Hi, we have a chance at the joint tender of the water and power utilities' meter workshops. They seal housings and glue in electronics by hand, and the beads come out uneven. They want a benchtop glue dispensing robot: three straight axes that lay dots and beads of silicone from ordinary 310 ml cartridges (49.5 mm outside, 47 inside, 215 long, with a 15 mm nose) through standard Luer tips. Operators teach it at the machine and run stored jobs without a computer. Count on 300 a year.

The tender fixes 300 x 300 x 100 mm of travel, 800 mm/s level and 350 mm/s up and down, and 6 kg at the tool. Fixtures are up to 180 x 140 mm. With the work they weigh up to 15 kg, and the meters often have their leads still hanging off. A bead has to repeat within 0.1 mm. Each place on the bench is 800 mm wide and 1 m deep, counting everything that moves, with a shelf 750 mm above the bench. Two people carry the machine, so 45 kg at most. It works indoors on 110 or 220 V, with shop air at 5 to 7 bar. The cartridge gets up to 4 bar, and whatever holds it must stand 6. The emergency stop follows IEC 60204-1, and the tool may not drop when the mains fail. The utilities' fitters have hand tools only and must be able to readjust the drives themselves.

Bids above 7,500 euros are thrown out, so aim for a works cost of 3,500. We have the usual machine builder's shop: turning, welding, sheet metal, milling, printing in plastic, painting. Around us are suppliers for castings, mouldings, extrusions, forgings, heat treatment, grinding, plating and circuit boards.

## Design

## Moving the tool or moving the meter

The work can weigh 15 kg and trail its leads; the tool weighs 6 kg. That decides the layout.

| Layout | At the brief's limits | Result |
|---|---|---|
| Fixed work; an arm slides fore and aft on a saddle, which runs along a fixed bridge | Y moves about 14 kg: arm 6, slide 2, tool 6 | Chosen |
| Moving table under the bridge | Y moves 15 kg of work plus the table, and the leads trail | Stiffer, but the heaviest load moves and can snag |
| Whole bridge runs on two side rails | Both sides must be driven and kept square | A fourth motor or a cross shaft; loses on cost |

The price is overhang. With the arm fully forward, the needle is 443 mm ahead of the middle of the guide blocks that carry the arm. Slide and tool give 8 kg x 9.81 x 0.443 m = 35 N m; the arm adds about 12. The guide blocks stand 50 mm apart along the arm, so each sees about 47 / 0.050 / 2 = 470 N. In normal running load is not the problem, as an MGN12C block bears 3.9 kN at rest; play is: 0.01 mm between the block pairs becomes 0.09 mm at the needle. The blocks are therefore bought with light preload.

## One drive, built three times

At 800 mm/s a screw of 10 mm lead turns at 4,800 rpm, too fast for a cheap stepper. A 16-tooth pulley on a 3 mm belt moves 48 mm a turn and needs 1,000 rpm.

The cost aim decides the rest: open-loop 57 mm steppers without encoders, and one module of motor, pulley, idler, tensioner, belt clamp, sensor and buffers for all three axes.

| Axis | Needed | Available |
|---|---|---|
| X | 15 kg x 3 m/s² = 45 N plus drag | 1.26 N m / 7.64 mm = 165 N holding; about 55 N at 800 mm/s, to be tested |
| Y | 14 kg x 3 m/s² = 42 N plus drag | as X |
| Z | 8 kg x 9.81 = 79 N to lift | about 100 N up to 350 mm/s, to be tested |
| Z, no power | 79 N | brake: 1.5 N m / 7.64 mm = 196 N |

The 9 mm belt may pull 180 N, more than the motor's 165 N. One full step of a 200-step motor is 48 / 200 = 0.24 mm, so the 0.1 mm target needs microstepping and a belt without lost motion. Round grooves in the belt clamp pinch the teeth.

If an axis runs away, a steel dog meets a polyurethane pad. At full speed 15 kg carries 4.8 J. The pad is 12 mm long and gives 1 mm per 450 N. With the motor still pushing at 55 N, it yields 4.7 mm at 2.1 kN. A pad of 16 mm would give 1 mm per 340 N and yield 5.5 mm, which is all the room there is.

## A bridge that resists twist

The arm's overhang twists the bridge. The X bed is an extruded 6063 profile, 88.6 wide and 410 long, whose legs are joined by a 4 mm web into a closed box. The web stops at the motor, which hangs inside. Arm spine and Z bed share a second profile: 410 + 210 mm a robot, or 186 m a year, which spreads the cost of its die.

Two hollow columns, 20 x 95, carry the bridge. They are bolted to the outer faces of 15 mm aluminium side plates, which are tied by three steel beams and a 4 mm floor. The beams' milled ends set the plates' spacing to the bed's length.

The work plate is 220 x 170 x 8. The needle covers it from its front edge to the last row of holes, 159 mm, which takes the 140 mm fixture.

## Glue path

The cartridge stands directly over the valve on the Z slide, so no glue hose has to be filled or cleaned. A ceramic rotary valve just above the needle cuts the bead; air pressure alone would let it string.

Air acts only inside the cartridge. At 4 bar it presses the cartridge's shoulder onto its seal with 0.4 x π/4 x (47² − 22²) = 540 N. The holder's 50 mm bore backs the plastic wall, which can swell 0.25 mm a side. At 6 bar the tube's thinnest wall, 1.5 mm at its lower thread, sees at most 0.6 x 26.5 / 1.5 = 11 MPa. The cap's 2 mm lip carries 0.6 x π/4 x 47² = 1,040 N and bends at up to 50 MPa; 6061-T6 yields at 240.

The valve ends at any angle on its threads. The holder is therefore turned in its clamp until the actuator points left, and then pinched.

## Materials and processes for 300 a year

| Pieces | Material | Process and what it asks |
|---|---|---|
| Side plates, work plate, carriage, saddle, slide, foot, tool plate, belt and holder clamps, valve body | 6061-T6 | Milled; inside corners rounded |
| Beds, spine, columns | 6063-T6 | Extruded, sawn, milled at seats; constant section |
| Head bracket | 6063-T6 | Sawn from stock angle |
| Cross beams, buffer stops | S235 | Sawn from bright bar |
| Tensioners, stop dogs | S235 | Milled |
| Floor | S235, 4 mm | Laser-cut, tapped |
| All other sheet-metal pieces: covers, panels, tray, guards, flags | DC01, mostly 1.2 and 1.5 mm | Laser-cut, folded where needed |
| Idler pins | 42CrMo4 | Turned, hardened, ground |
| Holder tube, cap, plugs | 6061-T6 | Turned, anodised |
| Adapter, nipple, tip nut | C360 brass | Turned |
| Dispense controller's ends | ABS V0 | Milled from plate; two moulds would serve 300 pieces each |
| Keypad overlay | ABS | Laser-cut |
| Boards | FR4 | Etched, placed |

Rails, blocks, motors, drivers, supply, belts, pneumatics, valve core and pendant are bought.

## Leads, air and the stop

Motor and sensor leads rise inside the left column. Those of Y and Z pass through a 16 mm conduit to a keyed plug in the arm and fill 31% of its bore. No wire rides on the Z slide; only air tubes do.

The stop is of category 1. Brake and glue valve lose their feed at once, the board ramps the axes down, and a relay held for 0.8 s keeps the motors on until the brake has closed.

## Assembly and service

Each axis is built on the bench. The base takes its electrics first, then right column, bridge, left column and arm. Rear panel and deck close the base once the harness is plugged in. The holder and valve go on as one unit.

A jack screw tensions each belt by hexagon key. X needs the bridge's lower cover off, Y the head cover and tool off, Z nothing.

## Check against the brief

| Target | Verdict |
|---|---|
| 300 x 300 x 100 mm | Met. Y runs from 50 mm in front of the base to 251 behind its front edge; the foremost 90 mm serve only overhanging work and are otherwise locked by software |
| 800 and 350 mm/s with 6 kg | To be tested; Z has only about 21 N to spare, before friction, and needs a stronger motor if it stalls |
| Fixture 180 x 140 | Met: 220 x 159 within reach on the plate |
| 15 kg of work | Met: 0.09 mm sag even if one beam carries it all, the same for each piece, and 13 MPa where S235 yields at 235 |
| 0.1 mm repeat | To be tested, arm fully forward and at both ends of X, with a new homing before each piece, as every opening of the guard calls for one. The bed is softer in twist at its open motor end, by how much has to be worked out, and lost steps go unseen unless the board compares its count at each homing, as it must |
| 800 mm wide | Met without the guard: about 680 with the conduit's loop at the left end |
| 1 m deep | Met without the guard: about 900 over the full stroke, tubes included |
| 750 mm shelf | Met without the guard: about 650 at the top of Z. Cartridges are changed with the slide down, where they clear the tube at 656 mm |
| 45 kg | Met without the guard: 37.5 kg |
| Cartridge, Luer tip, 6 bar | Met by size and stress; sealing, and the silicone's flow through the tip at 4 bar, to be tested |
| 110 or 220 V; 5 to 7 bar air | Met: at most 5 A through a 6 A inlet, and at 5 bar the actuator gives 0.12 N m for the valve's 0.08; the robot's supply has a selector, and the dispense controller's transformer is connected for one or the other |
| Teaching, stored jobs | Pendant, keypad and own controller provided; to be tested |
| Stop; no drop | Brake holds 2.5 times the load, and the belt may pull 2.3 times; timing to be tested. IEC 60204-1 allows category 1, but a single unmonitored relay cuts the drivers: its performance level has to be worked out |
| Readjustment by hand tools | Met: jack and lock screws take 1.5 and 2.5 mm hexagon keys |
| 3,500 euros | Not costed: all pieces and the guard must be priced before the bid; open-loop motors, the shared module and few dies serve it |

Three weak spots remain. The slide's foot closes to 3 mm under the head cover, and the head to 5.5 mm from the saddle, and either can crush a finger: safe work at the machine is missed so far. Before release the robot needs a guard round its whole travel, with a stop and a run button outside, that trips the stop when opened and then allows only slow hold-to-run teaching. The model below and the sizes and weight in the table are without it; whether it fits the brief's limits, and at what cost, has to be worked out. Behind their buffers X and Y have only 5.5 mm of room. At full speed, with the motor still pushing at 55 N, Y, with 14 kg, needs 4.6 of it and X, with 15 kg, needs 4.7, so X has 0.8 mm in reserve. At the motor's full 165 N X would need 5.0. These sums take the pad's stiffness as even: before release the pads must be tried with the motor driving. And if X hits its buffer with the arm fully forward, 2.1 kN / 15 kg = 140 m/s² turns the overhang's 47 N m into 47 x 140 / 9.81 = 670 N m, which loads each block of X and Y with about 670 / 0.050 / 2 = 6.7 kN, over its 3.9: on both axes the blocks must stand at least twice as far apart, on longer rails.

design.py (build123d, millimetres) builds the pieces and their assembly, and ends with product, the parts list, where each made piece names the folder of its shop programs. Its other words: bodies: what moves as one, the first standing still; joins: how the copies of a body hold; joints: a tree, each at 0 in the pose drawn; stops: copies that meet at the end of a range; couples: gears, screws, belts and cables; cables: drawn only; order: each copy with the way it comes from, and how far; show: about six seconds of the product at work; carries: the load of its use; yearly: how many are made in a year; spec: the ratings, loads, sizes and flows of such a product; drives: what moves each axis; tools: tool points with their payload. Part 1 of 5:

FILE: design.py
"""Benchtop dispensing robot: a saddle on a bridge (X), a sliding arm (Y), a tool slide (Z), a 310 ml cartridge and a rotary valve.

The origin lies on the bench under the middle of the base's front edge. The three axes share one drive module, which has
its own frame: t along the travel toward the motor, w across it, s up from the rail seat.
"""

import math
from collections import defaultdict
from typing import NamedTuple

from build123d import *


# ---------------------------------------------------------------- sizes: stock and standards
SHEET, THIN, FLOOR_T, BOARD_T = 1.5, 1.2, 4, 1.6  # sheets bend at an inside radius of one thickness
GAP, SEAM, LEAD_IN = 0.3, 0.45, 0.3  # beside a cover; in a folded corner; at the mouth of a seat
EDGE_BREAK, BRUSHED_EDGE = 0.3, 0.2  # on edges that a hand meets: milled ones, and those of large sheets
PITCH = {2.5: 0.45, 3: 0.5, 4: 0.7, 5: 0.8, 6: 1}  # ISO 261
CLEARANCE = {2.5: 2.9, 3: 3.4, 4: 4.5, 5: 5.5, 6: 6.6}  # ISO 273, medium
COUNTERBORE = {3: 6.2, 4: 8, 5: 9.5, 6: 11}
HEADS = {"Cap": {3: (5.5, 3, 2.5), 4: (7, 4, 3), 5: (8.5, 5, 4), 6: (10, 6, 5)},  # ISO 4762: across, high, key
         "Button": {2.5: (4.7, 1.5, 1.5), 3: (5.7, 1.65, 2), 4: (7.6, 2.2, 2.5), 5: (9.5, 2.75, 3), 6: (10.5, 3.3, 4)}}  # ISO 7380
NUT, WASHER = {3: (5.5, 2.4), 4: (7, 3.2)}, (4.3, 9, 0.8)  # ISO 4032: across flats, high; ISO 7089 M4
DOWEL_D, DOWEL_L, DOWEL_FIT = 4, 12, 0.02  # ISO 2338; its hole is so much under or over
STANDOFF_D, STANDOFF_L, STUD_D, STUD_L = 4.2, 10, 4, 10  # self-clinching, M3 and M4
G14_D, G14_PITCH = 13.16, 1.337  # ISO 228 G1/4

# ---------------------------------------------------------------- sizes: base
BASE_W, BASE_D, BASE_Z, DECK_Z = 410, 472, 20, 114
CREASE_Z, SLOPE = 54, 30  # the front rises to the crease, then leans back
COVER_W, SIDE_T = 406, 15
FLOOR_W, FLOOR_INSET = 402, 4
EDGE_X, DECK_SCREW_Y, FRONT_SCREW_Z = 196, (54, 258, 464), 28
FLOOR_SCREW_Y, REAR_SCREW_Z = (50, 180, 310, 412), (42, 86)
FOOT_D, FOOT_X, FOOT_Y = 28, 181, (22, 450)
PLATE_W, PLATE_D, PLATE_T, PLATE_Y = 220, 170, 8, 177
PLATE_SCREW_X, PLATE_SCREW_Y, FIXTURE_Y = 70, 30, 10
PLATE_PITCH, PLATE_COLUMNS, PLATE_ROWS = 37, 6, 5
PLATE_DOWEL_X, PLATE_DOWEL_DEEP, PLATE_DOWEL_PASS = 82, 5, 6  # two dowels under the plate, which pass through the deck into the front beam
BEAM_W, BEAM_H, BEAM_SCREW_X, BEAM_SCREW_Y = 25, 16, 195, 6.5
NOTCH_W, NOTCH_DEEP, NOTCH_R = 34, 12, 4.5  # the beams' seats
DUCT_W, DUCT_Z = 34, (42, 88)  # the leads' way from the base into the left column
VENT_L, VENT_W, VENT_PITCH, VENT_COUNT, VENT_AT = 60, 4, 9, 11, (122, 110)  # air inlet in the floor

# on the slope: x, and the distance up from the crease
PANEL_U = 34.5
OVERLAY_X, OVERLAY_W, OVERLAY_H, OVERLAY_T = -83, 196, 41, 1
LCD_X, LCD_U, LCD_W, LCD_H = -141, 37, 60, 14  # 16 x 2 characters
KEY, KEY_PITCH, KEY_X, KEY_PLAY = 11, 14, -93, 1
LIGHT_KEYS = ((0, 1, 6, 7), (0, 1, 2, 6, 7))  # function keys of the lower and upper row; the others jog
TEST_X, STOP_X, ROCKER_X, RUN_X, BUTTON_D, LEGEND_D = 37, 77, 125, 167, 16, 40
ROCKER_CUT = (22, 28)  # KCD4 cut-out
PANEL_BOARD, PANEL_POST_X, PANEL_POST_U = (200, 46), (-93, -20, 39, 93), 17
PORT_X, PORT_Z, PORT_W, PORT_H, PORT_DEEP = -113, 39, 74, 20, 5
DSUB_X, USB_X, USB_CUT, USB_EARS = -130, -94, (15, 8), 26
DSUB = {9: (25, 19.5), 15: (33.3, 27.5)}  # IEC 60807 DE-9 and DA-15: between the screws, width of the cut-out
DSUB_CUT_H = 11
BRACKET_W, BRACKET_TOP, BRACKET_FOOT = 90, 52, 22

# inside the base and on its rear panel
SUPPLY_AT, SUPPLY, SUPPLY_HOLES = (122, 305), (115, 215, 30), (50, 150)  # 350 W enclosed supply
DRIVER_X, DRIVER_Y, DRIVER, DRIVER_HOLES = -100, {"X": 222, "Y": 312, "Z": 402}, (118, 76, 34), 112  # DM542
RELAY_AT, RELAY_HOLES = (15, 265), 60
EARTH_X, EARTH_Y = 25, {"rear": 414, "inlet": 400, "supply": 386, "deck": 372}  # on the floor, a screw for each earth wire
DECK_EARTH, REAR_EARTH_X, BOX_EARTH, LID_EARTH, LUG_T, WASHER_T = (90, 110), 10, (108, 58), (108, 76), 1, 0.5  # M4 earth studs
MOTION_AT, MOTION_BOARD, BOARD_EDGE, MIDDLE_POSTS = (-60, 118), (170, 100), 5, [(-22, 33), (-8, -33)]
MOTION_PLUGS = {"X driver": (-62, 42), "Y driver": (-46, 42), "Z driver": (-30, 42), "X home": (-14, 42), "Y home": (0, 42), "Z home": (14, 42),
                "brake": (28, 42), "trigger": (40, 42), "armed": (52, 42), "power": (66, 42), "I/O": (56, -42), "buttons": (26, -42),
                "panel": (4, -42), "USB": (-30, -42), "pendant": (-60, -42), "relay": (-77, -8)}  # headers on the motion board
PANEL_PLUG = (20, 0)  # on the panel board's back
PLUG_H = {"XH": 7, "PH": 6, "ZH": 4.5, "XA": 7.6, "VH": 11}  # heights of the JST headers, by series
# On a board, two headers share series and pin count only if they share their pin-out, so that no lead fits where it would do harm.
PLUG_SERIES = defaultdict(lambda: "XH", power="VH", armed="VH", relay="XA", trigger="PH", buttons="PH", USB="PH", pendant="PH", lamp="ZH")
REAR_Z, FAN_X, FUSE_X, INLET_X, IO_X, LINK_X = 64, 125, 81, 45, -20, -170
FAN, FAN_T, FAN_HOLES, GRILLE_W, GRILLE_PITCH = 60, 15, 50, 4, 7
INLET_CUT, INLET_HOLES = (28, 32), 36  # IEC 60320 C14 with fuse drawer

# ---------------------------------------------------------------- sizes: drive module
TRAVEL = {"X": 300, "Y": 300, "Z": 100}
RUN_OUT, BED_END = 0.5, 55  # from the end of travel to the buffer, and to the bed's end
HOME_END = {"X": 1, "Y": -1, "Z": 1}  # the sensor's end of the bed: the robot homes to the left, back and up, away from the operator
RAIL_W, RAIL_H, RAIL_PITCH, RAIL_END, RAIL_Y, RAIL_GRIP = 12, 8, 25, 15, 24.5, 3.5  # MGN12 rail
BLOCK_L, BLOCK_W, BLOCK_LOW, BLOCK_TOP, BLOCK_HOLES, BLOCK_THREAD, BLOCK_SPAN = 34.7, 27, 3, 13, (15, 20), 3.5, 50  # MGN12C block
BED_FACE, BED_BACK, GROOVE_W, GROOVE_S, SEAT_PLAY = 1.5, -10, 36, -5.5, 0.5
MOTOR, MOTOR_L, MOTOR_FLANGE, MOTOR_HOLES, PILOT_D, PILOT_H, SHAFT_D, SHAFT_L = 56.4, 56, 5, 47.14, 38.1, 1.6, 8, 21  # NEMA 23
SHAFT_FLAT, BRAKE_D, BRAKE_L, PILOT_SEAT_D, PILOT_SEAT_H, PULLEY_HOLE = 3.5, 56, 28, 38.15, 2, 20
TEETH, BELT_PITCH, PULLEY_D, BELT_W, BELT_T, BELT_S = 16, 3, 14.52, 9, 1.26, 5.5  # 3GT
BELT_L, RIM_W = {"X": 750, "Y": 750, "Z": 354}, 10
HUB_D, FLANGE_D, HUB_S, SET_SCREW_S = 15, 18, -7, -3.5
BEARING, BEARING_S, INNER_RING = (4, 9, 4), (0.5, 6.5), 5.6  # 684
PIN_FOOT, PIN_COLLAR, PIN_TOP, CLIP_GROOVE, CLIP_T, PRESS = 5, 5.5, 12, 3.2, 0.6, 0.03  # DIN 6799 groove
JOURNAL_PLAY, END_PLAY = 0.01, 0.1  # g6: the idler's inner rings stand still under the belt's pull, and slip on between collar and clip
SLIDER, SLIDER_W, SLIDER_TOP, SLIDER_STEP, LUG_L, LUG_W = (-27, 6), 18, -1, -11.5, 4, 7  # the tensioner, from the idler's axis
LOCK_T, LOCK_W, JACK_L, JACK_S = -8, 5.5, 12, -7.5
SLACKEN, TIGHTEN = 6, 2  # the tensioner's way in and out: it gives 12 mm of belt, and the teeth need 9 to pass over a flange
KEY_HOLE, SLIDE_KEY_T, LOCK_WINDOW = 4, -40, 20  # a hexagon key's ways to the jack and lock screws
CLAMP_L, CLAMP_BACK, CLAMP_S, CLAMP_SCREW, CLAMP_BOLT = 18, -5, (-4.5, 15.5), (5, 7.5), (4, -1.5)
CHANNEL_W, CHANNEL_DEEP = 9.4, 1.05  # the cover squeezes the belt's back by a sixth
TOOTH_W, TOOTH_DEEP, TOOTH_R = 1.7, 1.15, 0.75  # a groove pinches the 1.8 mm tooth, so that the belt has no play
CLAMP_SEAT, HEAD_S, DOG_HEAD_S = (-5.1, 12), 20, 19  # a carriage's groove for the clamp, and the seats of its screws
FLAG_L, FLAG_T, FLAG_S = 46, 1, (-2.5, 2.4)
SENSOR_T, SENSOR_L, SENSOR_W, SENSOR_TOP = 17.5, 7, 12.5, 2.5  # its beam from a pulley's axis; its fork
SENSOR_FOOT, SENSOR_SCREW = 2, (7.5, 3.8)
# A buffer gives 1 mm under 450 N. It takes the loaded arm at full speed, 4.8 J, and its motor's push of 55 N in 4.7 mm at 2.1 kN, which bends the steel dog by 136 MPa.
# X and Y have 5.5 mm of room behind it; Z, which brings 0.5 J and needs 2 mm, has 3 above and 2 below.
BUFFER, BUFFER_L, BUFFER_W = 8, 12, -13.5  # a square polyurethane pad in the groove's corner
STOP_L, STOP_SCREW_T, STOP_DOWEL_T = 35, 24, 30.5  # the steel bar behind it
DOG_L, DOG_SEAT = 14, (14.1, 15)  # the dog stands between the blocks, in a pocket of the carriage
GUARD_W, GUARD_S, GUARD_IN, GUARD_WEB, GUARD_OUT = 20, 13, -10, 10.5, 25.5  # from a pulley's axis outward
GUARD_FOOT, GUARD_SCREW_T, GUARD_SCREW_W = (-3, 9), 21.5, (0, 6)
LEAD_SLOT, LEAD_SLOT_AT = (22, 6), (-48, 14.5)  # the sensor lead's way through a bed

# ---------------------------------------------------------------- sizes: bridge and saddle
BRIDGE_Y, BRIDGE_D, BRIDGE_Z, BRIDGE_TOP, SLOT_Z = 412.5, 91, 228, 325, (302.5, 310.5)
COLUMN_T, COLUMN_W, COLUMN_R = 20, 95, 1.5
VOID_T, VOID_R, WINDOW_Z = 13, 3, 230  # a column's hollow, and the foot of its window into the bridge
LANE_Y, LANE_Z, LANE_DEEP = (6, 39), (262, 274), 11.5  # the X motor's lead leaves the hollow here, and runs along the bed's leg
BOLT_Y, BASE_BOLT_Z, BRIDGE_BOLT_Z, BOLT_SUNK = 36, (29, 101), (239, 288), 6.5
BASE_DOWEL_Z, BRIDGE_DOWEL_Z = 65, 249
X_SEAT_Z, LEG_S, LEG_IN, LEG_WALL, LEG_RELIEF = 296, -66, 29.5, 5, (-41, -16)  # the X bed's section
WEB_T, WEB_END = 4, 100  # a web closes the X bed against twist as far as the motor and its plug
TOP_SCREW, TAB_W, FACE_SCREW = (216, 24.5), 84, (174, 293)
GLAND_X, GLAND_D, GLAND_H, CONDUIT_D = -208, 20, 30, 16  # M20 x 1.5
CONDUIT_BORE = 11.5
SADDLE_W, SADDLE_D, SADDLE_LEG, TONGUE_Z = 84, 112, 9, (304, 309.5)
CARRIAGE_TOP, CARRIAGE_OUT, CARRIAGE_T = 24, 87, -4  # the last is its middle, from the belt clamp
BLOCK_SEAT, SADDLE_LIP = (-39, 38), 1.5  # the blocks on the clamp's side lie against a shoulder, which sets X square to Y
LEG_SCREW_X, LEG_DOWEL_X = 24.5, 5

# ---------------------------------------------------------------- sizes: arm and head
ARM_X, ARM_Y, ARM_L, ARM_W, ARM_Z = -55, 305, 400, 80, (340.5, 419)
ARM_SCREW_Y, ARM_SCREW_Z, ARM_GLAND_Y = (334, 672), 355.5, 495
Y_SEAT_Z, Y_MID, Y_AT = 351, 498, -104.5  # the spine's middle; the clamp on it
SPINE_W, RIB_T, RIB_S = 77, 6, -60  # the section of spine and Z bed
HARNESS_Y, HARNESS, HARNESS_HOLES, HARNESS_PLUG = 448, (30, 20, 13), 42, (26, 14, 9)  # the arm's socket on the spine, and its plug
LEAD_NOTCH = (40, 44)  # in the arm cover, under the head
Z_SEAT_Y, Z_MID, Z_AT = 283, 407, -35.5
ANGLE, ANGLE_T, ANGLE_W, ANGLE_FLAT, ANGLE_UP = 65, 8, 60, (30, 55), (21, 46)  # the head bracket and its holes
HEAD_Y, HEAD_BACK, HEAD_Z, HEAD_STEP_Z, HEAD_R = 249, 380, (302, 514), 432, 10 + THIN
HEAD_SCREW_Y, HEAD_SCREW_Z = 301, (328, 493)
SLIDE_W, SLIDE_TOP = 62, 31
SLIDE_FOOT_Z, FOOT_Z = 212, (204, 213)
WING_W, WING_L, WING_TAPER, HOLLOW, HOLLOW_T, HOLLOW_DEEP = 75, 84, 20, (80, 44), -92, 10
FOOT_W, FOOT_PLATE_Y, FOOT_CORNER, SPARE_X = 78, (239, 272), 2, 25
FOOT_SCREW_X, TOOL_SCREW_X = 20, 9
TOOL_W, TOOL_T, TOOL_Z, TOOL_EDGE = 32, 8, (200, 346), 1

# ---------------------------------------------------------------- sizes: tool, about the holder's axis
HOLDER_Y, HOLDER_D, HOLDER_Z = 205, 56, (222, 450)
CAP_D, CAP_H, RELIEF_AT = 60, 37, (-12, -12)
CARTRIDGE_D, CARTRIDGE_BORE, CARTRIDGE_L, NOSE_D, NOSE_L = 49.5, 47, 215, 15, 12  # 310 ml cartridge
HOLDER_BORE, CAP_BORE, CAP_LIP, CAP_THREAD, FINE = 50, 56.3, 2, 12, 1  # the bore backs the cartridge's wall against the air; M56 x 1
CAP_TOP, RIM_PROUD = 4, 1.6  # the cartridge's rim: below the cap's top, and above the tube's end
CAP_PLUG_D, CAP_PLUG_FLANGE, CAP_PLUG_L, CAP_GROOVE_D, CAP_GROOVE = 46.6, 53, 12, 43, (-9.5, -6.3)  # it seals inside the cartridge's mouth
PLUG_D, PLUG_FLANGE, PLUG_L, PLUG_SEAL = 53, 2, 9, (25, 1.6)  # M53 x 1
SPANNER_HOLE, SPANNER_SPAN = 4, 44  # for a pin spanner; they also vent the room round the cartridge
SEAL_L, SEAL_ROOM, SMALL_SEAL_L, SMALL_SEAL_ROOM = 2, 2.4, 1.5, 1.6  # an O-ring's room: its length, and what it adds to a diameter; for cords of 1.5 and 1
SEAL_LEAD, SMALL_SEAL_LEAD, LEAD_ANGLE, LEAD_R = 0.9, 0.6, 20, (0.2, 0.5)  # ISO 3601-2 lead-in of these rooms: its length, and the radii at its mouth and foot
ADAPTER_D, ADAPTER_FLATS, ADAPTER_THREAD, ADAPTER_IN, ADAPTER_OUT, ADAPTER_BORE = 22, 19, 20, 8.7, 6.5, 6  # M20 x 1 above, G1/4 below
SOCKET_D, SOCKET_DEEP, SOCKET_MOUTH = 15.5, 19, 1.2  # for a cartridge's nose
RING_Z, RING_D, RING_H, EAR_X, EAR_Y, SLIT = 332, 63, 22, 27, 14, (17, 19)
LOCATOR_TURN, LOCATOR_M, LOCATOR_L, LOCATOR_DOG = -30, 4, 5, (2.5, 1)  # ISO 4028: its point gives the holder its height
LOCATOR_PLAY = 0.1  # the point runs in a groove round the tube, so that the holder can be turned in its clamp
RING_PLAY, RING_R, PINCH_Y, RING_SCREW_Z = 0.05, 5, 29.5, 6
VALVE_Z, VALVE_X, VALVE_W, VALVE_H, VALVE_CORNER, VALVE_EDGE = 192, (-24, 13), 28, (-13, 17), 4, 1.5
SLEEVE_D, SLEEVE_X, CORE_D, PASSAGE, INLET_DEEP = 12, (-24, 8), 6, 3, 8
SLEEVE_LAND, SLEEVE_RELIEF, STEM_GLAND = 9, 6.6, 8.6  # the core is lapped in only round the port, and runs free elsewhere
ACTUATOR_D, ACTUATOR_L, ACTUATOR_SCREW, AIR_PORT_Y, AIR_PORT_Z = 29, 17, 8.5, 5.5, 15
NIPPLE_D, NIPPLE_FLATS, NIPPLE_THREAD, NIPPLE_IN, NIPPLE_BORE, TIP_Z = 13, 11, 6, 6.5, 2, 139
NIPPLE_COLLAR, NOSE_THREAD, NOSE_PITCH, NOSE_RELIEF, NOSE_END = 3, 10, 0.75, (8.8, 1.2), 8  # M10 x 0.75 for the tip's nut
TIP_FLANGE, TIP_HUB_D, NUT_LIP, NUT_GAP = (7.8, 1.2), 6.4, 1, 0.7
LUER_D, LUER_L, LUER_TAPER, LUER_MOUTH = 4, 7.5, 0.06, 4.3  # ISO 80369-7 male cone, and the tip's mouth
FITTING_H, TUBE_D = 14, 4
TIES = {"frame": ((-225, 104, 217), (0.55, -0.7, -0.45)), "slide": ((-83, 168, 276), (0.1, 0.15, 1))}  # cable ties round the valve's two tubes: place and way
WORK_AT, WORK_D, WORK_H, WORK_TURN = (3, 171), 108, 14, 30

# ---------------------------------------------------------------- sizes: dispense controller, tray, pendant
BOX_AT, BOX_W, BOX_D, BOX_H = (-261, 362, 146.5), 52, 128, 226  # from the middle of its front's lower edge
END_T, END_LIP, END_RIM, END_RECESS = 3, 2, 3, 0.8
SPIGOT_H, SPIGOT_WALL, END_SCREW_Y, TRAY_SCREW_Y = 8, 10, (12, 116), (7, 121)
SWITCH_AT, SWITCH_CUT = (-2, 208), (19.2, 13)
WHEELS = {4: (-10, 176), 2: (10, 177)}  # push-wheel timer switches, by their digits
WHEEL_W, WHEEL_PITCH = 15, 7.6
LAMP_AT, LAMP_D = (10, 153), 3  # it lights while the valve is open
COUPLING_X, COUPLING_Z, COUPLING_L, BULKHEAD_D = (-12, 12), 133, 28, 12
REGULATOR_Z, REGULATOR_NECK, GAUGE_Z, GAUGE_D, GAUGE_CASE = 92, 30, 35, 43, 36
PAD_D, PAD_H, PAD_WELL, PAD_Y, PAD_Z = 15, 8, (8, 5), (23, 105), (20, 206)
BOX_INLET_Z, AIR_IN_Z, TRIGGER_Z, AIR_OUT_Z = 34, 152, 177, 203  # on its rear
SOLENOID_AT, SOLENOID_HOLES, TRANSFORMER_AT, TRANSFORMER_HOLES = (76, 122), 30, (54, 40), 50  # on its right wall
SOLENOID, SOLENOID_PORTS, TRANSFORMER_FOOT = (27, 50, 18), (-6, 8), 2.5
TIMER_AT, TIMER_BOARD = (65, 183), (72, 64)
TIMER_PLUGS = {"power": (18, -24), "valve": (6, -24), "trigger": (-6, -24), "lamp": (-18, -26), "wheels": (0, 25)}
TRAY_X, TRAY_Y, TRAY_LIP, TRAY_WALL = -292, (357, 495), 13, 60
HANGER_Y, HANGER_Z, HANGER_SCREW_Y, HANGER_SCREW_Z = (415, 490), (140, 200), 437, (150, 183)
CRADLE_Z, CRADLE_IN, CRADLE_LIP, CRADLE_SCREW = (146, 204), 22, 8, (35, 14)
PENDANT_X, PENDANT_T, PENDANT_W, PENDANT_L, PENDANT_HEAD, PENDANT_HANDLE = 227.5, 26, 75, 107, (90, 76), (72, 22)
PENDANT_KEY_PITCH, PENDANT_SEAM, PENDANT_ARCH = (15, 13), (12, 12.6), 3

# ---------------------------------------------------------------- frames
UP, DOWN, RIGHT, LEFT, BACK, FRONT = (0, 0, 1), (0, 0, -1), (1, 0, 0), (-1, 0, 0), (0, 1, 0), (0, -1, 0)
BOTH = (-1, 1)
ABOUT = Rot(0, 0, 180)
FLANK = BASE_W / 2
UNDER_DECK = DECK_Z - SHEET
SLOPE_Y = (DECK_Z - CREASE_Z) * math.tan(math.radians(SLOPE))
BEAM_Y = (PLATE_Y - PLATE_SCREW_Y, PLATE_Y + PLATE_SCREW_Y, BRIDGE_Y)
BEAM_L = BASE_W - 2 * (SIDE_T - NOTCH_DEEP)  # the beams' milled ends space the side plates to the X bed's length
COLUMN_TOP = BRIDGE_TOP - THIN
BED_W = BRIDGE_D - 2 * THIN
BELT_IN, BELT_OUT = PULLEY_D / 2, PULLEY_D / 2 + BELT_T
CLAMP_FACE = BELT_IN + CHANNEL_DEEP
FLAG_W = CLAMP_FACE + SHEET + FLAG_T / 2
PULLEY_T = {axis: (length - TEETH * BELT_PITCH) / 4 for axis, length in BELT_L.items()}
BED_HALF = {axis: travel / 2 + BED_END for axis, travel in TRAVEL.items()}
REACH = {axis: travel / 2 + RUN_OUT for axis, travel in TRAVEL.items()}
JACK_T = SLIDER[0] + LUG_L + SLACKEN
SADDLE_FOOT = Y_SEAT_Z - TONGUE_Z[1]
RAIL_HOLES = {axis: travel // RAIL_PITCH + 4 for axis, travel in TRAVEL.items()}
CLAMP_AT = {"X": -ARM_X - CARRIAGE_T, "Y": Y_AT, "Z": Z_AT}
CARTRIDGE_Z = HOLDER_Z[0] + PLUG_L
TUBE_L = HOLDER_Z[1] - CAP_TOP - RIM_PROUD - HOLDER_Z[0] - PLUG_FLANGE
ADAPTER_H = HOLDER_Z[0] - VALVE_Z - VALVE_H[1]
PLUG_NECK, ADAPTER_NECKS, NIPPLE_NECK = PLUG_D - 1.6, (ADAPTER_THREAD - 1.6, G14_D - 2), NIPPLE_THREAD - 1.4  # the reliefs of the threads, which carry their O-rings
RING_BACK = FOOT_PLATE_Y[0] - HOLDER_Y
TRAY_Z = BOX_AT[2] - END_T - SHEET


def frame(origin, z_dir=UP, x_dir=None):
    return Plane(origin, x_dir or (BACK if abs(Vector(z_dir).X) > 0.9 else RIGHT), z_dir).location


AXIS = {"X": frame((0, BRIDGE_Y, X_SEAT_Z), UP, LEFT), "Y": frame((ARM_X, Y_MID, Y_SEAT_Z), DOWN, BACK), "Z": frame((ARM_X, Z_SEAT_Y, Z_MID), FRONT, UP)}
CARRIAGE = {axis: AXIS[axis] * Pos(CLAMP_AT[axis], 0) for axis in AXIS}
PANEL = Pos(0, 0, CREASE_Z) * Rot(90 - SLOPE, 0, 0)
PANEL_PCB = PANEL * Pos(OVERLAY_X, PANEL_U, -STANDOFF_L - BOARD_T)
MOTION_PCB = Pos(*MOTION_AT, BASE_Z - FLOOR_T + STANDOFF_L)
PORTS, REAR = frame((0, PORT_DEEP, PORT_Z), FRONT), frame((0, BASE_D, REAR_Z), BACK)
SIDE = {side: Pos(side * FLANK, 0, 0) for side in BOTH}
COLUMN = {side: Pos(side * FLANK, BRIDGE_Y, 0) for side in BOTH}
BEAM = Pos(0, BEAM_Y[0], UNDER_DECK)
PLATE = Pos(0, PLATE_Y, DECK_Z)
BRIDGE = Pos(0, BRIDGE_Y, 0)
ARM = Pos(ARM_X, 0, 0)
KNEE = Pos(ARM_X, Z_SEAT_Y - BED_BACK, Y_SEAT_Z - BED_BACK)
HARNESS_AT = Pos(ARM_X, HARNESS_Y, Y_SEAT_Z - BED_BACK)
FOOT = Pos(ARM_X, FOOT_PLATE_Y[0], FOOT_Z[0])
RING, VALVE = Pos(ARM_X, HOLDER_Y, RING_Z), Pos(ARM_X, HOLDER_Y, VALVE_Z)
LOCATOR = Rot(0, 0, LOCATOR_TURN) * frame((HOLDER_D / 2, 0, 0), RIGHT)
TIE_PLACES = {body: frame(at, way, Vector(way).cross(Vector(BACK))) for body, (at, way) in TIES.items()}
BOX = Pos(*BOX_AT)
BOX_FRONT, BOX_REAR, BOX_WALL = frame((0, 0, 0), FRONT), frame((0, BOX_D, 0), BACK, LEFT), frame((BOX_W / 2, 0, 0), RIGHT)
TIMER_PCB = BOX_WALL * Pos(*TIMER_AT, -STANDOFF_L) * Rot(0, 180, 0)
CRADLE = Pos(FLANK, BRIDGE_Y, sum(CRADLE_Z) / 2)
PENDANT = frame((PENDANT_X, BRIDGE_Y, CRADLE_Z[1]), RIGHT)


def point(place, *at):
    return tuple(round(v, 4) for v in (place * Pos(*at)).position)


def pointing(place, way):
    return tuple(round(v, 6) for v in (place * Pos(way)).position - place.position)


def along(points, way, distance):
    return [tuple(Vector(p) + Vector(way) * distance) for p in points]


def corners(width, height, at=(0, 0)):
    return [(at[0] + i * width / 2, at[1] + j * height / 2) for i in BOTH for j in BOTH]


def across(size):
    return -size / 2, size / 2


# ---------------------------------------------------------------- features
class Holes(NamedTuple):
    """Like holes: kind is drill, tap or ream; d and depth are those of the thread or the fit."""

    kind: str
    d: float
    mouths: list
    way: tuple
    depth: float
    through: bool = False
    sunk: tuple = ()  # a counterbore's diameter and depth

    def seen_from(self, place):
        back = place.inverse()
        return self._replace(mouths=[point(back, p) for p in self.mouths], way=pointing(back, self.way))

    def side(self, side):
        return self._replace(mouths=[p for p in self.mouths if p[0] * side > 0])

    @property
    def core(self):
        return round(self.d - PITCH[self.d], 2) if self.kind == "tap" else round(self.d - 0.1, 1) if self.kind == "ream" else self.d

    @property
    def drilled(self):
        return self.depth + (0 if self.through or self.kind == "drill" else 2 * PITCH[self.d] if self.kind == "tap" else 1)


class Screws(NamedTuple):
    """Like screws: heads are the faces that bear, way is where the shanks point, grip is what they clamp."""

    kind: str
    m: float
    length: int
    heads: list
    way: tuple
    grip: float
    sunk: float = 0

    def on(self, place):
        return self._replace(heads=[point(place, p) for p in self.heads], way=pointing(place, self.way))

    def clear(self, skip=0):
        sunk = (COUNTERBORE[self.m], self.sunk) if self.sunk else ()
        return Holes("drill", CLEARANCE[self.m], along(self.heads, self.way, skip - self.sunk), self.way, self.sunk + self.grip - skip, True, sunk)

    def tapped(self, through=0):
        depth = through or math.ceil(self.length - self.grip + 1.5 * PITCH[self.m])
        return Holes("tap", self.m, along(self.heads, self.way, self.grip), self.way, depth, bool(through))


def dowel_holes(mouths, way, tight=False, through=0):
    return Holes("ream", DOWEL_D + (-DOWEL_FIT if tight else DOWEL_FIT), mouths, way, through or DOWEL_L / 2 + 1, bool(through))


def drill(*groups, place=Location()):
    """Cuts holes into the piece that is being built, which lies at place."""
    for holes in (g.seen_from(place) for g in groups):
        r, core = holes.d / 2, holes.core / 2
        mouth = [(holes.sunk[0] / 2, 0), (holes.sunk[0] / 2, holes.sunk[1]), (r, holes.sunk[1])] if holes.sunk else [(r + LEAD_IN, 0), (r, LEAD_IN)] if holes.kind == "ream" else [(r, 0)]
        pilot = [(core, holes.depth), (core, holes.drilled)] if core < r else []
        end = [(0, holes.depth)] if holes.through else [*pilot, (0, holes.drilled + 0.6 * core)]
        tool = Solid.revolve(Face(Wire.make_polygon([(x, 0, z) for x, z in [(0, 0), *mouth, (r, holes.depth), *end]])), 360, Axis.Z)
        with Locations(*(frame(p, holes.way) for p in holes.mouths)):
            add(tool, mode=Mode.SUBTRACT)


def pad(sketch, span, plane=Plane.XY, mode=Mode.ADD):
    """Extrudes a sketch between two heights over a plane."""
    plane = plane if isinstance(plane, Plane) else Plane(plane)
    extrude(plane.offset(min(span)) * sketch, amount=abs(span[1] - span[0]), dir=plane.z_dir, mode=mode)


def cut(sketch, span, plane=Plane.XY):
    pad(sketch, span, plane, Mode.SUBTRACT)


def oblong(width, height, *places, r=0):
    with BuildSketch(mode=Mode.PRIVATE) as sketch, Locations(*places or [(0, 0)]):
        RectangleRounded(width, height, r) if r else Rectangle(width, height)
    return sketch.sketch


def between(xs, ys, r=0):
    return oblong(abs(xs[1] - xs[0]), abs(ys[1] - ys[0]), (sum(xs) / 2, sum(ys) / 2), r=r)


def disc(d, *places):
    with BuildSketch(mode=Mode.PRIVATE) as sketch, Locations(*places or [(0, 0)]):
        Circle(d / 2)
    return sketch.sketch


def slot(length, width, *places, turn=0):
    with BuildSketch(mode=Mode.PRIVATE) as sketch, Locations(*places or [(0, 0)]):
        SlotOverall(length, width, rotation=turn)
    return sketch.sketch


def hexagon(flats):
    with BuildSketch(mode=Mode.PRIVATE) as sketch:
        RegularPolygon(flats / 2, 6, major_radius=False, rotation=30)
    return sketch.sketch


def outline(*points):
    """A polygon; a third number rounds that corner."""
    with BuildSketch(mode=Mode.PRIVATE) as sketch:
        Polygon(*(p[:2] for p in points), align=None)
        for x, y, r in (p for p in points if len(p) > 2):
            fillet(sketch.vertices().sort_by_distance((x, y, 0))[0], r)
    return sketch.sketch


def bent(t, *points):
    """The section of a folded sheet: one face runs through the points, and the metal lies to its left."""
    runs = [(Vector(b) - Vector(a)).normalized() for a, b in zip(points, points[1:])]
    near, far = [], []
    for p, a, b in zip(points, [runs[0], *runs], [*runs, runs[-1]]):
        q, turn = Vector(p) + Vector(-a.Y - b.Y, a.X + b.X) * (t / (1 + a.dot(b))), a.cross(b).Z
        radii = ((2 * t,), (t,)) if turn > 1e-6 else ((t,), (2 * t,)) if turn < -1e-6 else ((), ())
        near.append((*p, *radii[0]))
        far.append((q.X, q.Y, *radii[1]))
    return outline(*near, *reversed(far))


def break_edges(piece, t):
    """A sheet that is too large to tumble is brushed on both faces while flat, which breaks the edges that it has so far."""
    normals = defaultdict(list)
    for face in piece.faces():
        for edge in face.edges():
            normals[edge].append(face.normal_at(edge @ 0.5))
    chamfer([edge for edge, (a, b) in normals.items() if edge.length > 3 * t and a.get_angle(b) > 45], BRUSHED_EDGE)


def turned(*points, mode=Mode.ADD):
    """Revolves a profile of radii and heights about z."""
    revolve(Plane.XZ * outline(*points), Axis.Z, mode=mode)


def lead_in(d, long):
    """The cone that eases an O-ring into a bore, with both edges rounded: radii, and depths from the mouth."""
    bore, foot = d / 2, long + LEAD_R[1]
    mouth = bore + long * math.tan(math.radians(LEAD_ANGLE))
    rim = mouth + LEAD_R[0]
    return outline((0, -1), (rim, -1), (rim, 0), (mouth, 0, LEAD_R[0]), (bore, long, LEAD_R[1]), (bore, foot), (0, foot))


def sink(profile, mouth, way):
    """Cuts a revolved profile of radii and depths."""
    revolve(frame(mouth, way) * (Plane.XZ * profile), Axis(mouth, way), mode=Mode.SUBTRACT)


def chamfered(xs, ys, left, right):
    """A rectangle whose left and right corners are cut off by so much."""
    (x0, x1), (y0, y1) = xs, ys
    points = [(x0 + left, y0), (x1 - right, y0), (x1, y0 + right), (x1, y1 - right), (x1 - right, y1), (x0 + left, y1), (x0, y1 - left), (x0, y0 + left)]
    return outline(*dict.fromkeys(points))


XZ = Plane.XZ  # x, z; heights run toward the front
YZ = Plane.YZ  # y, z; heights run to the right

# ---------------------------------------------------------------- fastenings of the frame
DECK_SCREWS = Screws("Button", 6, 12, [(s * EDGE_X, y, DECK_Z) for s in BOTH for y in DECK_SCREW_Y], DOWN, SHEET)
FRONT_SCREWS = Screws("Button", 6, 12, [(s * EDGE_X, 0, FRONT_SCREW_Z) for s in BOTH], BACK, SHEET)
REAR_SCREWS = Screws("Button", 4, 10, [(s * EDGE_X, BASE_D, z) for s in BOTH for z in REAR_SCREW_Z], FRONT, SHEET)
FLOOR_SCREWS = Screws("Button", 4, 10, [(s * EDGE_X, y, BASE_Z - FLOOR_T) for s in BOTH for y in FLOOR_SCREW_Y], UP, FLOOR_T)
FOOT_SCREWS = Screws("Button", 4, 12, [(s * FOOT_X, y, BASE_Z - FLOOR_T - 8) for s in BOTH for y in FOOT_Y], UP, 8)
BEAM_SCREWS = Screws("Cap", 4, 20, [(x, y, UNDER_DECK - 4.5) for at in BEAM_Y for x, y in corners(2 * BEAM_SCREW_X, 2 * BEAM_SCREW_Y, (0, at))], DOWN, BEAM_H - 4.5, 4.5)
PLATE_SCREWS = Screws("Cap", 5, 16, [(x, y, DECK_Z + PLATE_T - 5) for x, y in corners(2 * PLATE_SCREW_X, 2 * PLATE_SCREW_Y, (0, PLATE_Y))], DOWN, PLATE_T - 5 + SHEET, 5)
SUPPLY_SCREWS = Screws("Button", 4, 8, [(*p, BASE_Z - FLOOR_T - WASHER[2]) for p in corners(*SUPPLY_HOLES, SUPPLY_AT)], UP, FLOOR_T + WASHER[2])
DRIVER_SCREWS = Screws("Button", 4, 8, [(DRIVER_X + s * DRIVER_HOLES / 2, y, BASE_Z + 4) for y in DRIVER_Y.values() for s in BOTH], DOWN, 4)
RELAY_SCREWS = Screws("Button", 4, 6, [(RELAY_AT[0], RELAY_AT[1] + s * RELAY_HOLES / 2, BASE_Z + 2) for s in BOTH], DOWN, 2)
EARTH_SCREWS = Screws("Button", 4, 6, [(EARTH_X, y, BASE_Z + LUG_T + WASHER_T) for y in EARTH_Y.values()], DOWN, LUG_T + WASHER_T)
BRACKET_SCREWS = Screws("Button", 3, 5, [(PORT_X + s * (BRACKET_W / 2 - 6), PORT_DEEP + BRACKET_FOOT - 6, BASE_Z + SHEET) for s in BOTH], DOWN, SHEET)
USB_SCREWS = Screws("Button", 3, 6, [(USB_X + s * USB_EARS / 2, 0, 0) for s in BOTH], DOWN, SHEET).on(PORTS)
FAN_SCREWS = Screws("Button", 4, 20, [(*p, 0) for p in corners(FAN_HOLES, FAN_HOLES, (FAN_X, 0))], DOWN, SHEET + FAN_T).on(REAR)
INLET_SCREWS = Screws("Button", 3, 8, [(s * INLET_HOLES / 2, 0, 3) for s in BOTH], DOWN, 3 + SHEET)
DSUB_POSTS = {pins: Screws("Post", 3, 6, [(s * holes / 2, 0, 1) for s in BOTH], DOWN, 1 + SHEET) for pins, (holes, _) in DSUB.items()}
MOTION_POSTS = corners(*(v - 2 * BOARD_EDGE for v in MOTION_BOARD)) + MIDDLE_POSTS
TIMER_POSTS = corners(*(v - 2 * BOARD_EDGE for v in TIMER_BOARD))
PANEL_POSTS = [(x, s * PANEL_POST_U) for x in PANEL_POST_X for s in BOTH]
MOTION_SCREWS = Screws("Button", 3, 6, [(*p, BOARD_T) for p in MOTION_POSTS], DOWN, BOARD_T)
TIMER_SCREWS = Screws("Button", 3, 6, [(*p, BOARD_T) for p in TIMER_POSTS], DOWN, BOARD_T)
PANEL_SCREWS = Screws("Button", 3, 6, [(*p, 0) for p in PANEL_POSTS], UP, BOARD_T)
KEYS = {(column, row): (KEY_X + column * KEY_PITCH, PANEL_U + (row - 0.5) * KEY_PITCH) for row in (0, 1) for column in range(8)}
WORK_HOLES = Holes("tap", 4, [(p.position.X, p.position.Y, PLATE_T) for p in GridLocations(PLATE_PITCH, PLATE_PITCH, PLATE_COLUMNS, PLATE_ROWS).locations], DOWN, PLATE_T, True)
FIXTURE_HOLES = dowel_holes([(x, y, PLATE_T) for x, y in corners(2 * PLATE_SCREW_X, 2 * FIXTURE_Y)], DOWN, through=PLATE_T)
PLATE_DOWELS = [(s * PLATE_DOWEL_X, BEAM_Y[0], UNDER_DECK) for s in BOTH]


def column_bolts(side, heights):
    return Screws("Cap", 6, 25, [(side * (FLANK + COLUMN_T - BOLT_SUNK), BRIDGE_Y + s * BOLT_Y, z) for s in BOTH for z in heights], (-side, 0, 0), COLUMN_T - BOLT_SUNK, BOLT_SUNK)


def column_dowels(side, z):
    return [(side * FLANK, BRIDGE_Y + s * BOLT_Y, z) for s in BOTH]


BASE_DOWELS = column_dowels(1, BASE_DOWEL_Z)  # the left column takes its place from the bridge, and is only bolted to the base
TOP_SCREWS = Screws("Button", 3, 8, [(*p, BRIDGE_TOP) for p in corners(2 * TOP_SCREW[0], 2 * TOP_SCREW[1], (0, BRIDGE_Y))], DOWN, THIN)
FACE_SCREWS = [Screws("Button", 4, 8, [(s * FACE_SCREW[0], BRIDGE_Y + face * BRIDGE_D / 2, FACE_SCREW[1]) for s in BOTH], (0, -face, 0), THIN) for face in BOTH]
HANGER_SCREWS = Screws("Button", 4, 10, [(SHEET - FLANK, HANGER_SCREW_Y, z) for z in HANGER_SCREW_Z], LEFT, SHEET)
CRADLE_SCREWS = Screws("Button", 4, 10, [(-SHEET, *p) for p in corners(*(2 * v for v in CRADLE_SCREW))], RIGHT, SHEET).on(CRADLE)


# ---------------------------------------------------------------- fastenings of a drive module
def rail_stations(count):
    return [(k - (count - 1) / 2) * RAIL_PITCH for k in range(count)]


def rail_screws(axis):
    return Screws("Cap", 3, 10, [(t, s * RAIL_Y, RAIL_GRIP) for s in BOTH for t in rail_stations(RAIL_HOLES[axis])[::s]], DOWN, RAIL_GRIP)


def motor_screws(axis):
    return Screws("Cap", 4, 12, [(*p, BED_BACK - MOTOR_FLANGE) for p in corners(MOTOR_HOLES, MOTOR_HOLES, (PULLEY_T[axis], 0))], UP, MOTOR_FLANGE)


def lock_screws(axis):
    """From the bed's back, through its slots, into the tensioner."""
    return Screws("Cap", 3, 8, [(LOCK_T - PULLEY_T[axis], s * LOCK_W, BED_BACK) for s in BOTH], UP, GROOVE_S - BED_BACK)


def sensor_place(axis):
    return Rot(0, 0, 90 - 90 * HOME_END[axis]) * Pos(PULLEY_T[axis] + SENSOR_T, HOME_END[axis] * FLAG_W)


def stop_places(axis):
    """Where a buffer lies against its bar, on the groove's floor, with t pointing outward."""
    return [frame((s * (REACH[axis] + DOG_L / 2 + BUFFER_L), BUFFER_W, GROOVE_S), UP, (s, 0, 0)) for s in BOTH]


def lock_window(axis, s, through):
    return Holes("drill", LOCK_WINDOW, [(LOCK_T + (SLACKEN - TIGHTEN) / 2 - PULLEY_T[axis], 0, s)], DOWN, through, True)


def key_hole(mouth, way, through):
    return Holes("drill", KEY_HOLE, [mouth], way, through, True)


def carriage_screws(axis):
    """Into the blocks, in two lots, the belt clamp and the dog. The second lot stands on the Z slide's wings, or deep in the saddle's front leg."""
    sunk = (SLIDE_TOP if axis == "Z" else CARRIAGE_TOP) - HEAD_S
    heads = [(*p, HEAD_S) for at in BLOCK_PLACES for p in corners(*BLOCK_HOLES, at)]
    second = [p for p in heads if (p[0] < -BLOCK_SPAN / 2 if axis == "Y" else abs(p[1]) > RAIL_Y)]
    first = Screws("Cap", 3, 10, [p for p in heads if p not in second], DOWN, HEAD_S - BLOCK_TOP, sunk)
    return (first, first._replace(heads=second, sunk={"X": sunk, "Y": SADDLE_FOOT - HEAD_S, "Z": 0}[axis]),
            CLAMP_BOLTS._replace(sunk=sunk), DOG_BOLT._replace(sunk=sunk + HEAD_S - DOG_HEAD_S))


BLOCK_PLACES = corners(BLOCK_SPAN, 2 * RAIL_Y)
CLAMP_BOLTS = Screws("Cap", 3, 10, [(s * CLAMP_BOLT[0], CLAMP_BOLT[1], HEAD_S) for s in BOTH], DOWN, HEAD_S - CLAMP_S[1])
COVER_SCREWS = Screws("Button", 2.5, 6, [(s * CLAMP_SCREW[0], CLAMP_FACE + SHEET, BELT_S + CLAMP_SCREW[1]) for s in BOTH], FRONT, SHEET)
FLAG_SCREWS = Screws("Button", 2.5, 8, [(s * CLAMP_SCREW[0], CLAMP_FACE + SHEET + FLAG_T, BELT_S - CLAMP_SCREW[1]) for s in BOTH], FRONT, SHEET + FLAG_T)
TOOTH_PLACES = [(k * BELT_PITCH - CLAMP_L / 2, BELT_S) for k in range(CLAMP_L // BELT_PITCH + 1)]
DOG_BOLT = Screws("Cap", 5, 12, [(0, BUFFER_W, DOG_HEAD_S)], DOWN, DOG_HEAD_S - CLAMP_S[1])
STOP_SCREW = Screws("Cap", 3, 8, [(STOP_SCREW_T, 0, BUFFER / 2)], DOWN, BUFFER / 2, BUFFER / 2)
SENSOR_SCREWS = Screws("Button", 2.5, 6, [(SENSOR_SCREW[0], s * SENSOR_SCREW[1], GROOVE_S + SENSOR_FOOT) for s in BOTH], DOWN, SENSOR_FOOT)
PIN_HOLE = Holes("ream", PIN_FOOT, [(0, 0, SLIDER_TOP)], DOWN, SLIDER_TOP - GROOVE_S, True)
JACK_HOLE = Holes("tap", 3, [(SLIDER[0], 0, JACK_S)], RIGHT, LUG_L, True)
LOCK_HOLES = Holes("tap", 3, [(LOCK_T, s * LOCK_W, SLIDER_TOP) for s in BOTH], DOWN, SLIDER_TOP - GROOVE_S, True)
GUARD_SCREWS = Screws("Button", 2.5, 5, [(GUARD_SCREW_T, w, SLIDER_TOP + SHEET) for w in GUARD_SCREW_W], DOWN, SHEET)
SPACER_SCREWS = GUARD_SCREWS._replace(length=10, grip=SHEET + SLIDER_TOP - GROOVE_S).on(Pos(PULLEY_T["Y"], 0))

# ---------------------------------------------------------------- fastenings of arm, head and tool
LEG_Y = (SADDLE_D - SADDLE_LEG) / 2
TONGUE_T = TONGUE_Z[1] - TONGUE_Z[0]
LEG_SCREWS = Screws("Button", 4, 16, [(*p, TONGUE_Z[0]) for p in corners(2 * LEG_SCREW_X, 2 * LEG_Y, (ARM_X, BRIDGE_Y))], UP, TONGUE_T)
LEG_DOWELS = [(ARM_X + s * LEG_DOWEL_X, BRIDGE_Y + s * LEG_Y, TONGUE_Z[1]) for s in BOTH]
SIDE_GRIP = (ARM_W - SPINE_W) / 2
ARM_SCREWS = [Screws("Button", 3, 6, [(ARM_X + s * ARM_W / 2, y, ARM_SCREW_Z) for y in ARM_SCREW_Y], (-s, 0, 0), SIDE_GRIP) for s in BOTH]
HEAD_SCREWS = [Screws("Button", 3, 6, [(ARM_X + s * ARM_W / 2, HEAD_SCREW_Y, z) for z in HEAD_SCREW_Z], (-s, 0, 0), SIDE_GRIP) for s in BOTH]
SPINE_BOLTS = Screws("Cap", 5, 16, [(s * RAIL_Y, y, ANGLE_T) for s in BOTH for y in ANGLE_FLAT], DOWN, ANGLE_T).on(KNEE)
HEAD_BOLTS = Screws("Cap", 5, 16, [(s * RAIL_Y, ANGLE_T, z) for s in BOTH for z in ANGLE_UP], FRONT, ANGLE_T).on(KNEE)
HARNESS_SCREWS = Screws("Button", 3, 8, [(s * HARNESS_HOLES / 2, 0, 2) for s in BOTH], DOWN, 2)
SLIDE_Y = (Z_SEAT_Y - SLIDE_TOP, Z_SEAT_Y - BLOCK_TOP)
FOOT_BOLTS = Screws("Cap", 5, 16, [(ARM_X + s * FOOT_SCREW_X, sum(SLIDE_Y) / 2, FOOT_Z[0] + 3) for s in BOTH], UP, SLIDE_FOOT_Z - FOOT_Z[0] - 3, 3)
TOOL_SCREWS = Screws("Cap", 4, 16, [(ARM_X + s * TOOL_SCREW_X, FOOT_PLATE_Y[0], sum(FOOT_Z) / 2) for s in BOTH], BACK, TOOL_T)
SPARE_HOLES = Holes("tap", 4, [(ARM_X + s * SPARE_X, FOOT_PLATE_Y[0], sum(FOOT_Z) / 2) for s in BOTH], BACK, 8)
RING_SCREWS = Screws("Button", 4, 12, [(x, RING_BACK + TOOL_T - 2.5, z) for x, z in corners(2 * TOOL_SCREW_X, 2 * RING_SCREW_Z)], FRONT, TOOL_T - 2.5, 2.5).on(RING)
PINCH_SCREW = Screws("Cap", 4, 16, [(EAR_X, PINCH_Y, 0)], LEFT, EAR_X - SLIT[0])
ACTUATOR_SCREWS = Screws("Cap", 3, 20, [(VALVE_X[0] - ACTUATOR_L + 3, s * ACTUATOR_SCREW, -ACTUATOR_SCREW) for s in BOTH], RIGHT, ACTUATOR_L - 3, 3)
PURGE_SCREW = Screws("Button", 4, 5, [(VALVE_X[1] + WASHER[2], 0, 0)], LEFT, WASHER[2])
OUTLET_HOLE = Holes("tap", NIPPLE_THREAD, [(0, 0, VALVE_H[0])], UP, -VALVE_H[0] - SLEEVE_D / 2 + 1, True, (NIPPLE_NECK + SMALL_SEAL_ROOM, SMALL_SEAL_L))
CAP_PORTS = Holes("tap", 5, [(0, 0, 0), (*RELIEF_AT, 0)], DOWN, CAP_PLUG_L, True)
SPANNER_HOLES = Holes("drill", SPANNER_HOLE, [(0, s * SPANNER_SPAN / 2, 0) for s in BOTH], UP, PLUG_L, True)
LOCATOR_TAP = Holes("tap", LOCATOR_M, [point(LOCATOR, 0, 0, (RING_D - HOLDER_D) / 2)], pointing(LOCATOR, DOWN), LOCATOR_L - LOCATOR_DOG[1], True)

# ---------------------------------------------------------------- fastenings of the dispense controller
END_SCREWS = [Screws("Button", 3, 8, [(s * BOX_W / 2, y, z) for y in END_SCREW_Y for z in (SPIGOT_H / 2, BOX_H - SPIGOT_H / 2)], (-s, 0, 0), SHEET) for s in BOTH]
SOLENOID_SCREWS = Screws("Button", 3, 25, [(SOLENOID_AT[0], SOLENOID_AT[1] + s * SOLENOID_HOLES / 2, 0) for s in BOTH], DOWN, SHEET + SOLENOID[2]).on(BOX_WALL)
TRANSFORMER_SCREWS = Screws("Button", 3, 8, [(TRANSFORMER_AT[0], TRANSFORMER_AT[1] + s * TRANSFORMER_HOLES / 2, 0) for s in BOTH], DOWN, SHEET + TRANSFORMER_FOOT).on(BOX_WALL)
TRAY_SCREWS = Screws("Button", 4, 10, [(0, y, -END_T - SHEET) for y in TRAY_SCREW_Y], UP, SHEET)
PAD_SCREWS = Screws("Button", 3, 8, [(y, z, PAD_H - PAD_WELL[1]) for y in PAD_Y for z in PAD_Z], DOWN, PAD_H - PAD_WELL[1] + SHEET).on(BOX_WALL)
EARTH_STUDS = {"deck": frame((*DECK_EARTH, DECK_Z), DOWN, BACK), "rear": REAR * frame((REAR_EARTH_X, -22, 0), DOWN),
               "box": BOX * BOX_WALL * frame((*BOX_EARTH, 0), DOWN, LEFT), "to lid": BOX * BOX_WALL * frame((*LID_EARTH, 0), DOWN, LEFT),
               "lid": BOX * frame((-BOX_W / 2, *LID_EARTH), RIGHT, FRONT)}
BOX_INLET = BOX_REAR * Pos(0, BOX_INLET_Z) * Rot(0, 0, 90)


# ---------------------------------------------------------------- made pieces: base
def side_plate_holes(side):
    """In its outer face, and in its edges."""
    face = [column_bolts(side, BASE_BOLT_Z).tapped(SIDE_T), *([dowel_holes(BASE_DOWELS, LEFT, tight=True)] if side > 0 else [])]
    edges = [s.tapped().side(side) for s in (DECK_SCREWS, BEAM_SCREWS, FRONT_SCREWS, REAR_SCREWS, FLOOR_SCREWS)]
    return [[h.seen_from(SIDE[side]) for h in group] for group in (face, edges)]


def beam_seats():
    return oblong(NOTCH_W, 2 * BEAM_H, *((y, UNDER_DECK) for y in BEAM_Y), r=NOTCH_R)


SIDE_SLOPE = (SHEET, CREASE_Z - SHEET * math.tan(math.radians(SLOPE / 2))), (SLOPE_Y + SHEET * math.tan(math.radians(45 - SLOPE / 2)), UNDER_DECK)


def side_plate(side):
    with BuildPart() as piece:
        pad(outline((SHEET, BASE_Z), (BASE_D - SHEET, BASE_Z), (BASE_D - SHEET, UNDER_DECK), (*SIDE_SLOPE[1], 2), (*SIDE_SLOPE[0], 2)), (0, -side * SIDE_T), YZ)
        cut(beam_seats(), (-side * SIDE_T, side * (NOTCH_DEEP - SIDE_T)), YZ)
        if side < 0:
            cut(between((BRIDGE_Y - DUCT_W / 2, BRIDGE_Y + DUCT_W / 2), DUCT_Z, NOTCH_R), (0, SIDE_T), YZ)
        drill(*sum(side_plate_holes(side), []))
    return piece.part


def make_right_side_plate():
    return side_plate(1)


def make_left_side_plate():
    return side_plate(-1)


BEAM_HOLES = [h._replace(mouths=[p for p in h.mouths if abs(p[1]) < BEAM_W])
              for h in (g.seen_from(BEAM) for g in (BEAM_SCREWS.clear(), PLATE_SCREWS.tapped(BEAM_H), dowel_holes(PLATE_DOWELS, DOWN, through=BEAM_H)))]


def make_cross_beam():
    with BuildPart() as piece:
        pad(oblong(BEAM_L, BEAM_W), (-BEAM_H, 0))
        drill(*BEAM_HOLES)
    return piece.part


FLOOR_TAPS = [s.tapped(FLOOR_T) for s in (FOOT_SCREWS, DRIVER_SCREWS, RELAY_SCREWS, EARTH_SCREWS, BRACKET_SCREWS)]


def make_floor(brushed=True):
    span = (BASE_Z - FLOOR_T, BASE_Z)
    with BuildPart() as piece:
        pad(between(across(FLOOR_W), (FLOOR_INSET, BASE_D - FLOOR_INSET), 2), span)
        cut(slot(VENT_L, VENT_W, *((VENT_AT[0], VENT_AT[1] + (k - VENT_COUNT // 2) * VENT_PITCH) for k in range(VENT_COUNT))), span)
        if brushed:
            break_edges(piece, FLOOR_T)
        cut(disc(STANDOFF_D, *(point(MOTION_PCB, *p)[:2] for p in MOTION_POSTS)), span)
        drill(FLOOR_SCREWS.clear(), SUPPLY_SCREWS.clear(), *FLOOR_TAPS)
    return piece.part


def key_windows():
    return oblong(KEY + KEY_PLAY, KEY + KEY_PLAY, *KEYS.values(), r=1) + oblong(LCD_W + KEY_PLAY, LCD_H + KEY_PLAY, (LCD_X, LCD_U), r=1)


def make_deck_cover(brushed=True):
    with BuildPart() as piece:
        pad(bent(SHEET, (BASE_D, DECK_Z), (SLOPE_Y, DECK_Z), (0, CREASE_Z), (0, BASE_Z)), across(COVER_W), YZ)
        cut(oblong(PORT_W, PORT_H, (PORT_X, PORT_Z), r=1), (-SHEET, 0), XZ)
        if brushed:
            break_edges(piece, SHEET)
        cut(key_windows(), (-SHEET, 0), PANEL)
        cut(disc(BUTTON_D + 0.2, *((x, PANEL_U) for x in (TEST_X, STOP_X, RUN_X))), (-SHEET, 0), PANEL)
        cut(oblong(*ROCKER_CUT, (ROCKER_X, PANEL_U)), (-SHEET, 0), PANEL)
        cut(disc(STANDOFF_D, *((OVERLAY_X + x, PANEL_U + u) for x, u in PANEL_POSTS)), (-SHEET, 0), PANEL)
        cut(disc(STUD_D), (0, SHEET), EARTH_STUDS["deck"])
        cut(disc(PLATE_DOWEL_PASS, *(p[:2] for p in PLATE_DOWELS)), (UNDER_DECK, DECK_Z))
        drill(DECK_SCREWS.clear(), FRONT_SCREWS.clear(), PLATE_SCREWS._replace(sunk=0).clear())
    return piece.part


def make_keypad_overlay():
    with BuildPart() as piece:
        pad(oblong(OVERLAY_W, OVERLAY_H, (OVERLAY_X, PANEL_U), r=2), (0, OVERLAY_T))
        cut(key_windows(), (0, OVERLAY_T))
    return piece.part


def make_port_bracket():
    with BuildPart() as piece:
        pad(bent(SHEET, (PORT_DEEP, BRACKET_TOP), (PORT_DEEP, BASE_Z), (PORT_DEEP + BRACKET_FOOT, BASE_Z)), (PORT_X - BRACKET_W / 2, PORT_X + BRACKET_W / 2), YZ)
        cut(oblong(DSUB[9][1], DSUB_CUT_H, (DSUB_X, 0), r=2) + oblong(*USB_CUT, (USB_X, 0), r=0.5), (-SHEET, 0), PORTS)
        drill(BRACKET_SCREWS.clear(), USB_SCREWS.clear(), DSUB_POSTS[9].on(PORTS * Pos(DSUB_X, 0)).clear())
    return piece.part


def make_rear_panel(brushed=True):
    with BuildPart() as piece:
        pad(between(across(COVER_W), (BASE_Z, UNDER_DECK - GAP), 1), (SHEET - BASE_D, -BASE_D), XZ)
        for k in range(-3, 4):
            cut(slot(2 * math.sqrt((FAN / 2 - 3) ** 2 - (k * GRILLE_PITCH) ** 2), GRILLE_W, (FAN_X, k * GRILLE_PITCH)), (-SHEET, 0), REAR)
        if brushed:
            break_edges(piece, SHEET)
        cut(oblong(*INLET_CUT, (INLET_X, 0), r=2) + oblong(DSUB[15][1], DSUB_CUT_H, (IO_X, 0), r=2) + disc(BULKHEAD_D + 0.2, (LINK_X, 0), (FUSE_X, 0)), (-SHEET, 0), REAR)
        cut(disc(STUD_D), (0, SHEET), EARTH_STUDS["rear"])
        drill(REAR_SCREWS.clear(), FAN_SCREWS.clear(), INLET_SCREWS.on(REAR * Pos(INLET_X, 0)).clear(), DSUB_POSTS[15].on(REAR * Pos(IO_X, 0)).clear())
    return piece.part


PLATE_HOLES = [PLATE_SCREWS.clear().seen_from(PLATE)._replace(depth=PLATE_T), WORK_HOLES, FIXTURE_HOLES]
PLATE_DOWEL_HOLES = dowel_holes(along(PLATE_DOWELS, UP, SHEET), UP, tight=True)._replace(depth=PLATE_DOWEL_DEEP).seen_from(PLATE)


def make_work_plate():
    with BuildPart() as piece:
        pad(chamfered(across(PLATE_W), across(PLATE_D), 1, 1), (0, PLATE_T))
        drill(*PLATE_HOLES, PLATE_DOWEL_HOLES)
    return piece.part


def board(size, posts):
    with BuildPart() as piece:
        pad(oblong(*size), (0, BOARD_T))
        cut(disc(3.2, *posts), (0, BOARD_T))
    return piece.part


def make_motion_board():
    return board(MOTION_BOARD, MOTION_POSTS)


def make_panel_board():
    return board(PANEL_BOARD, PANEL_POSTS)


def make_timer_board():
    return board(TIMER_BOARD, TIMER_POSTS)
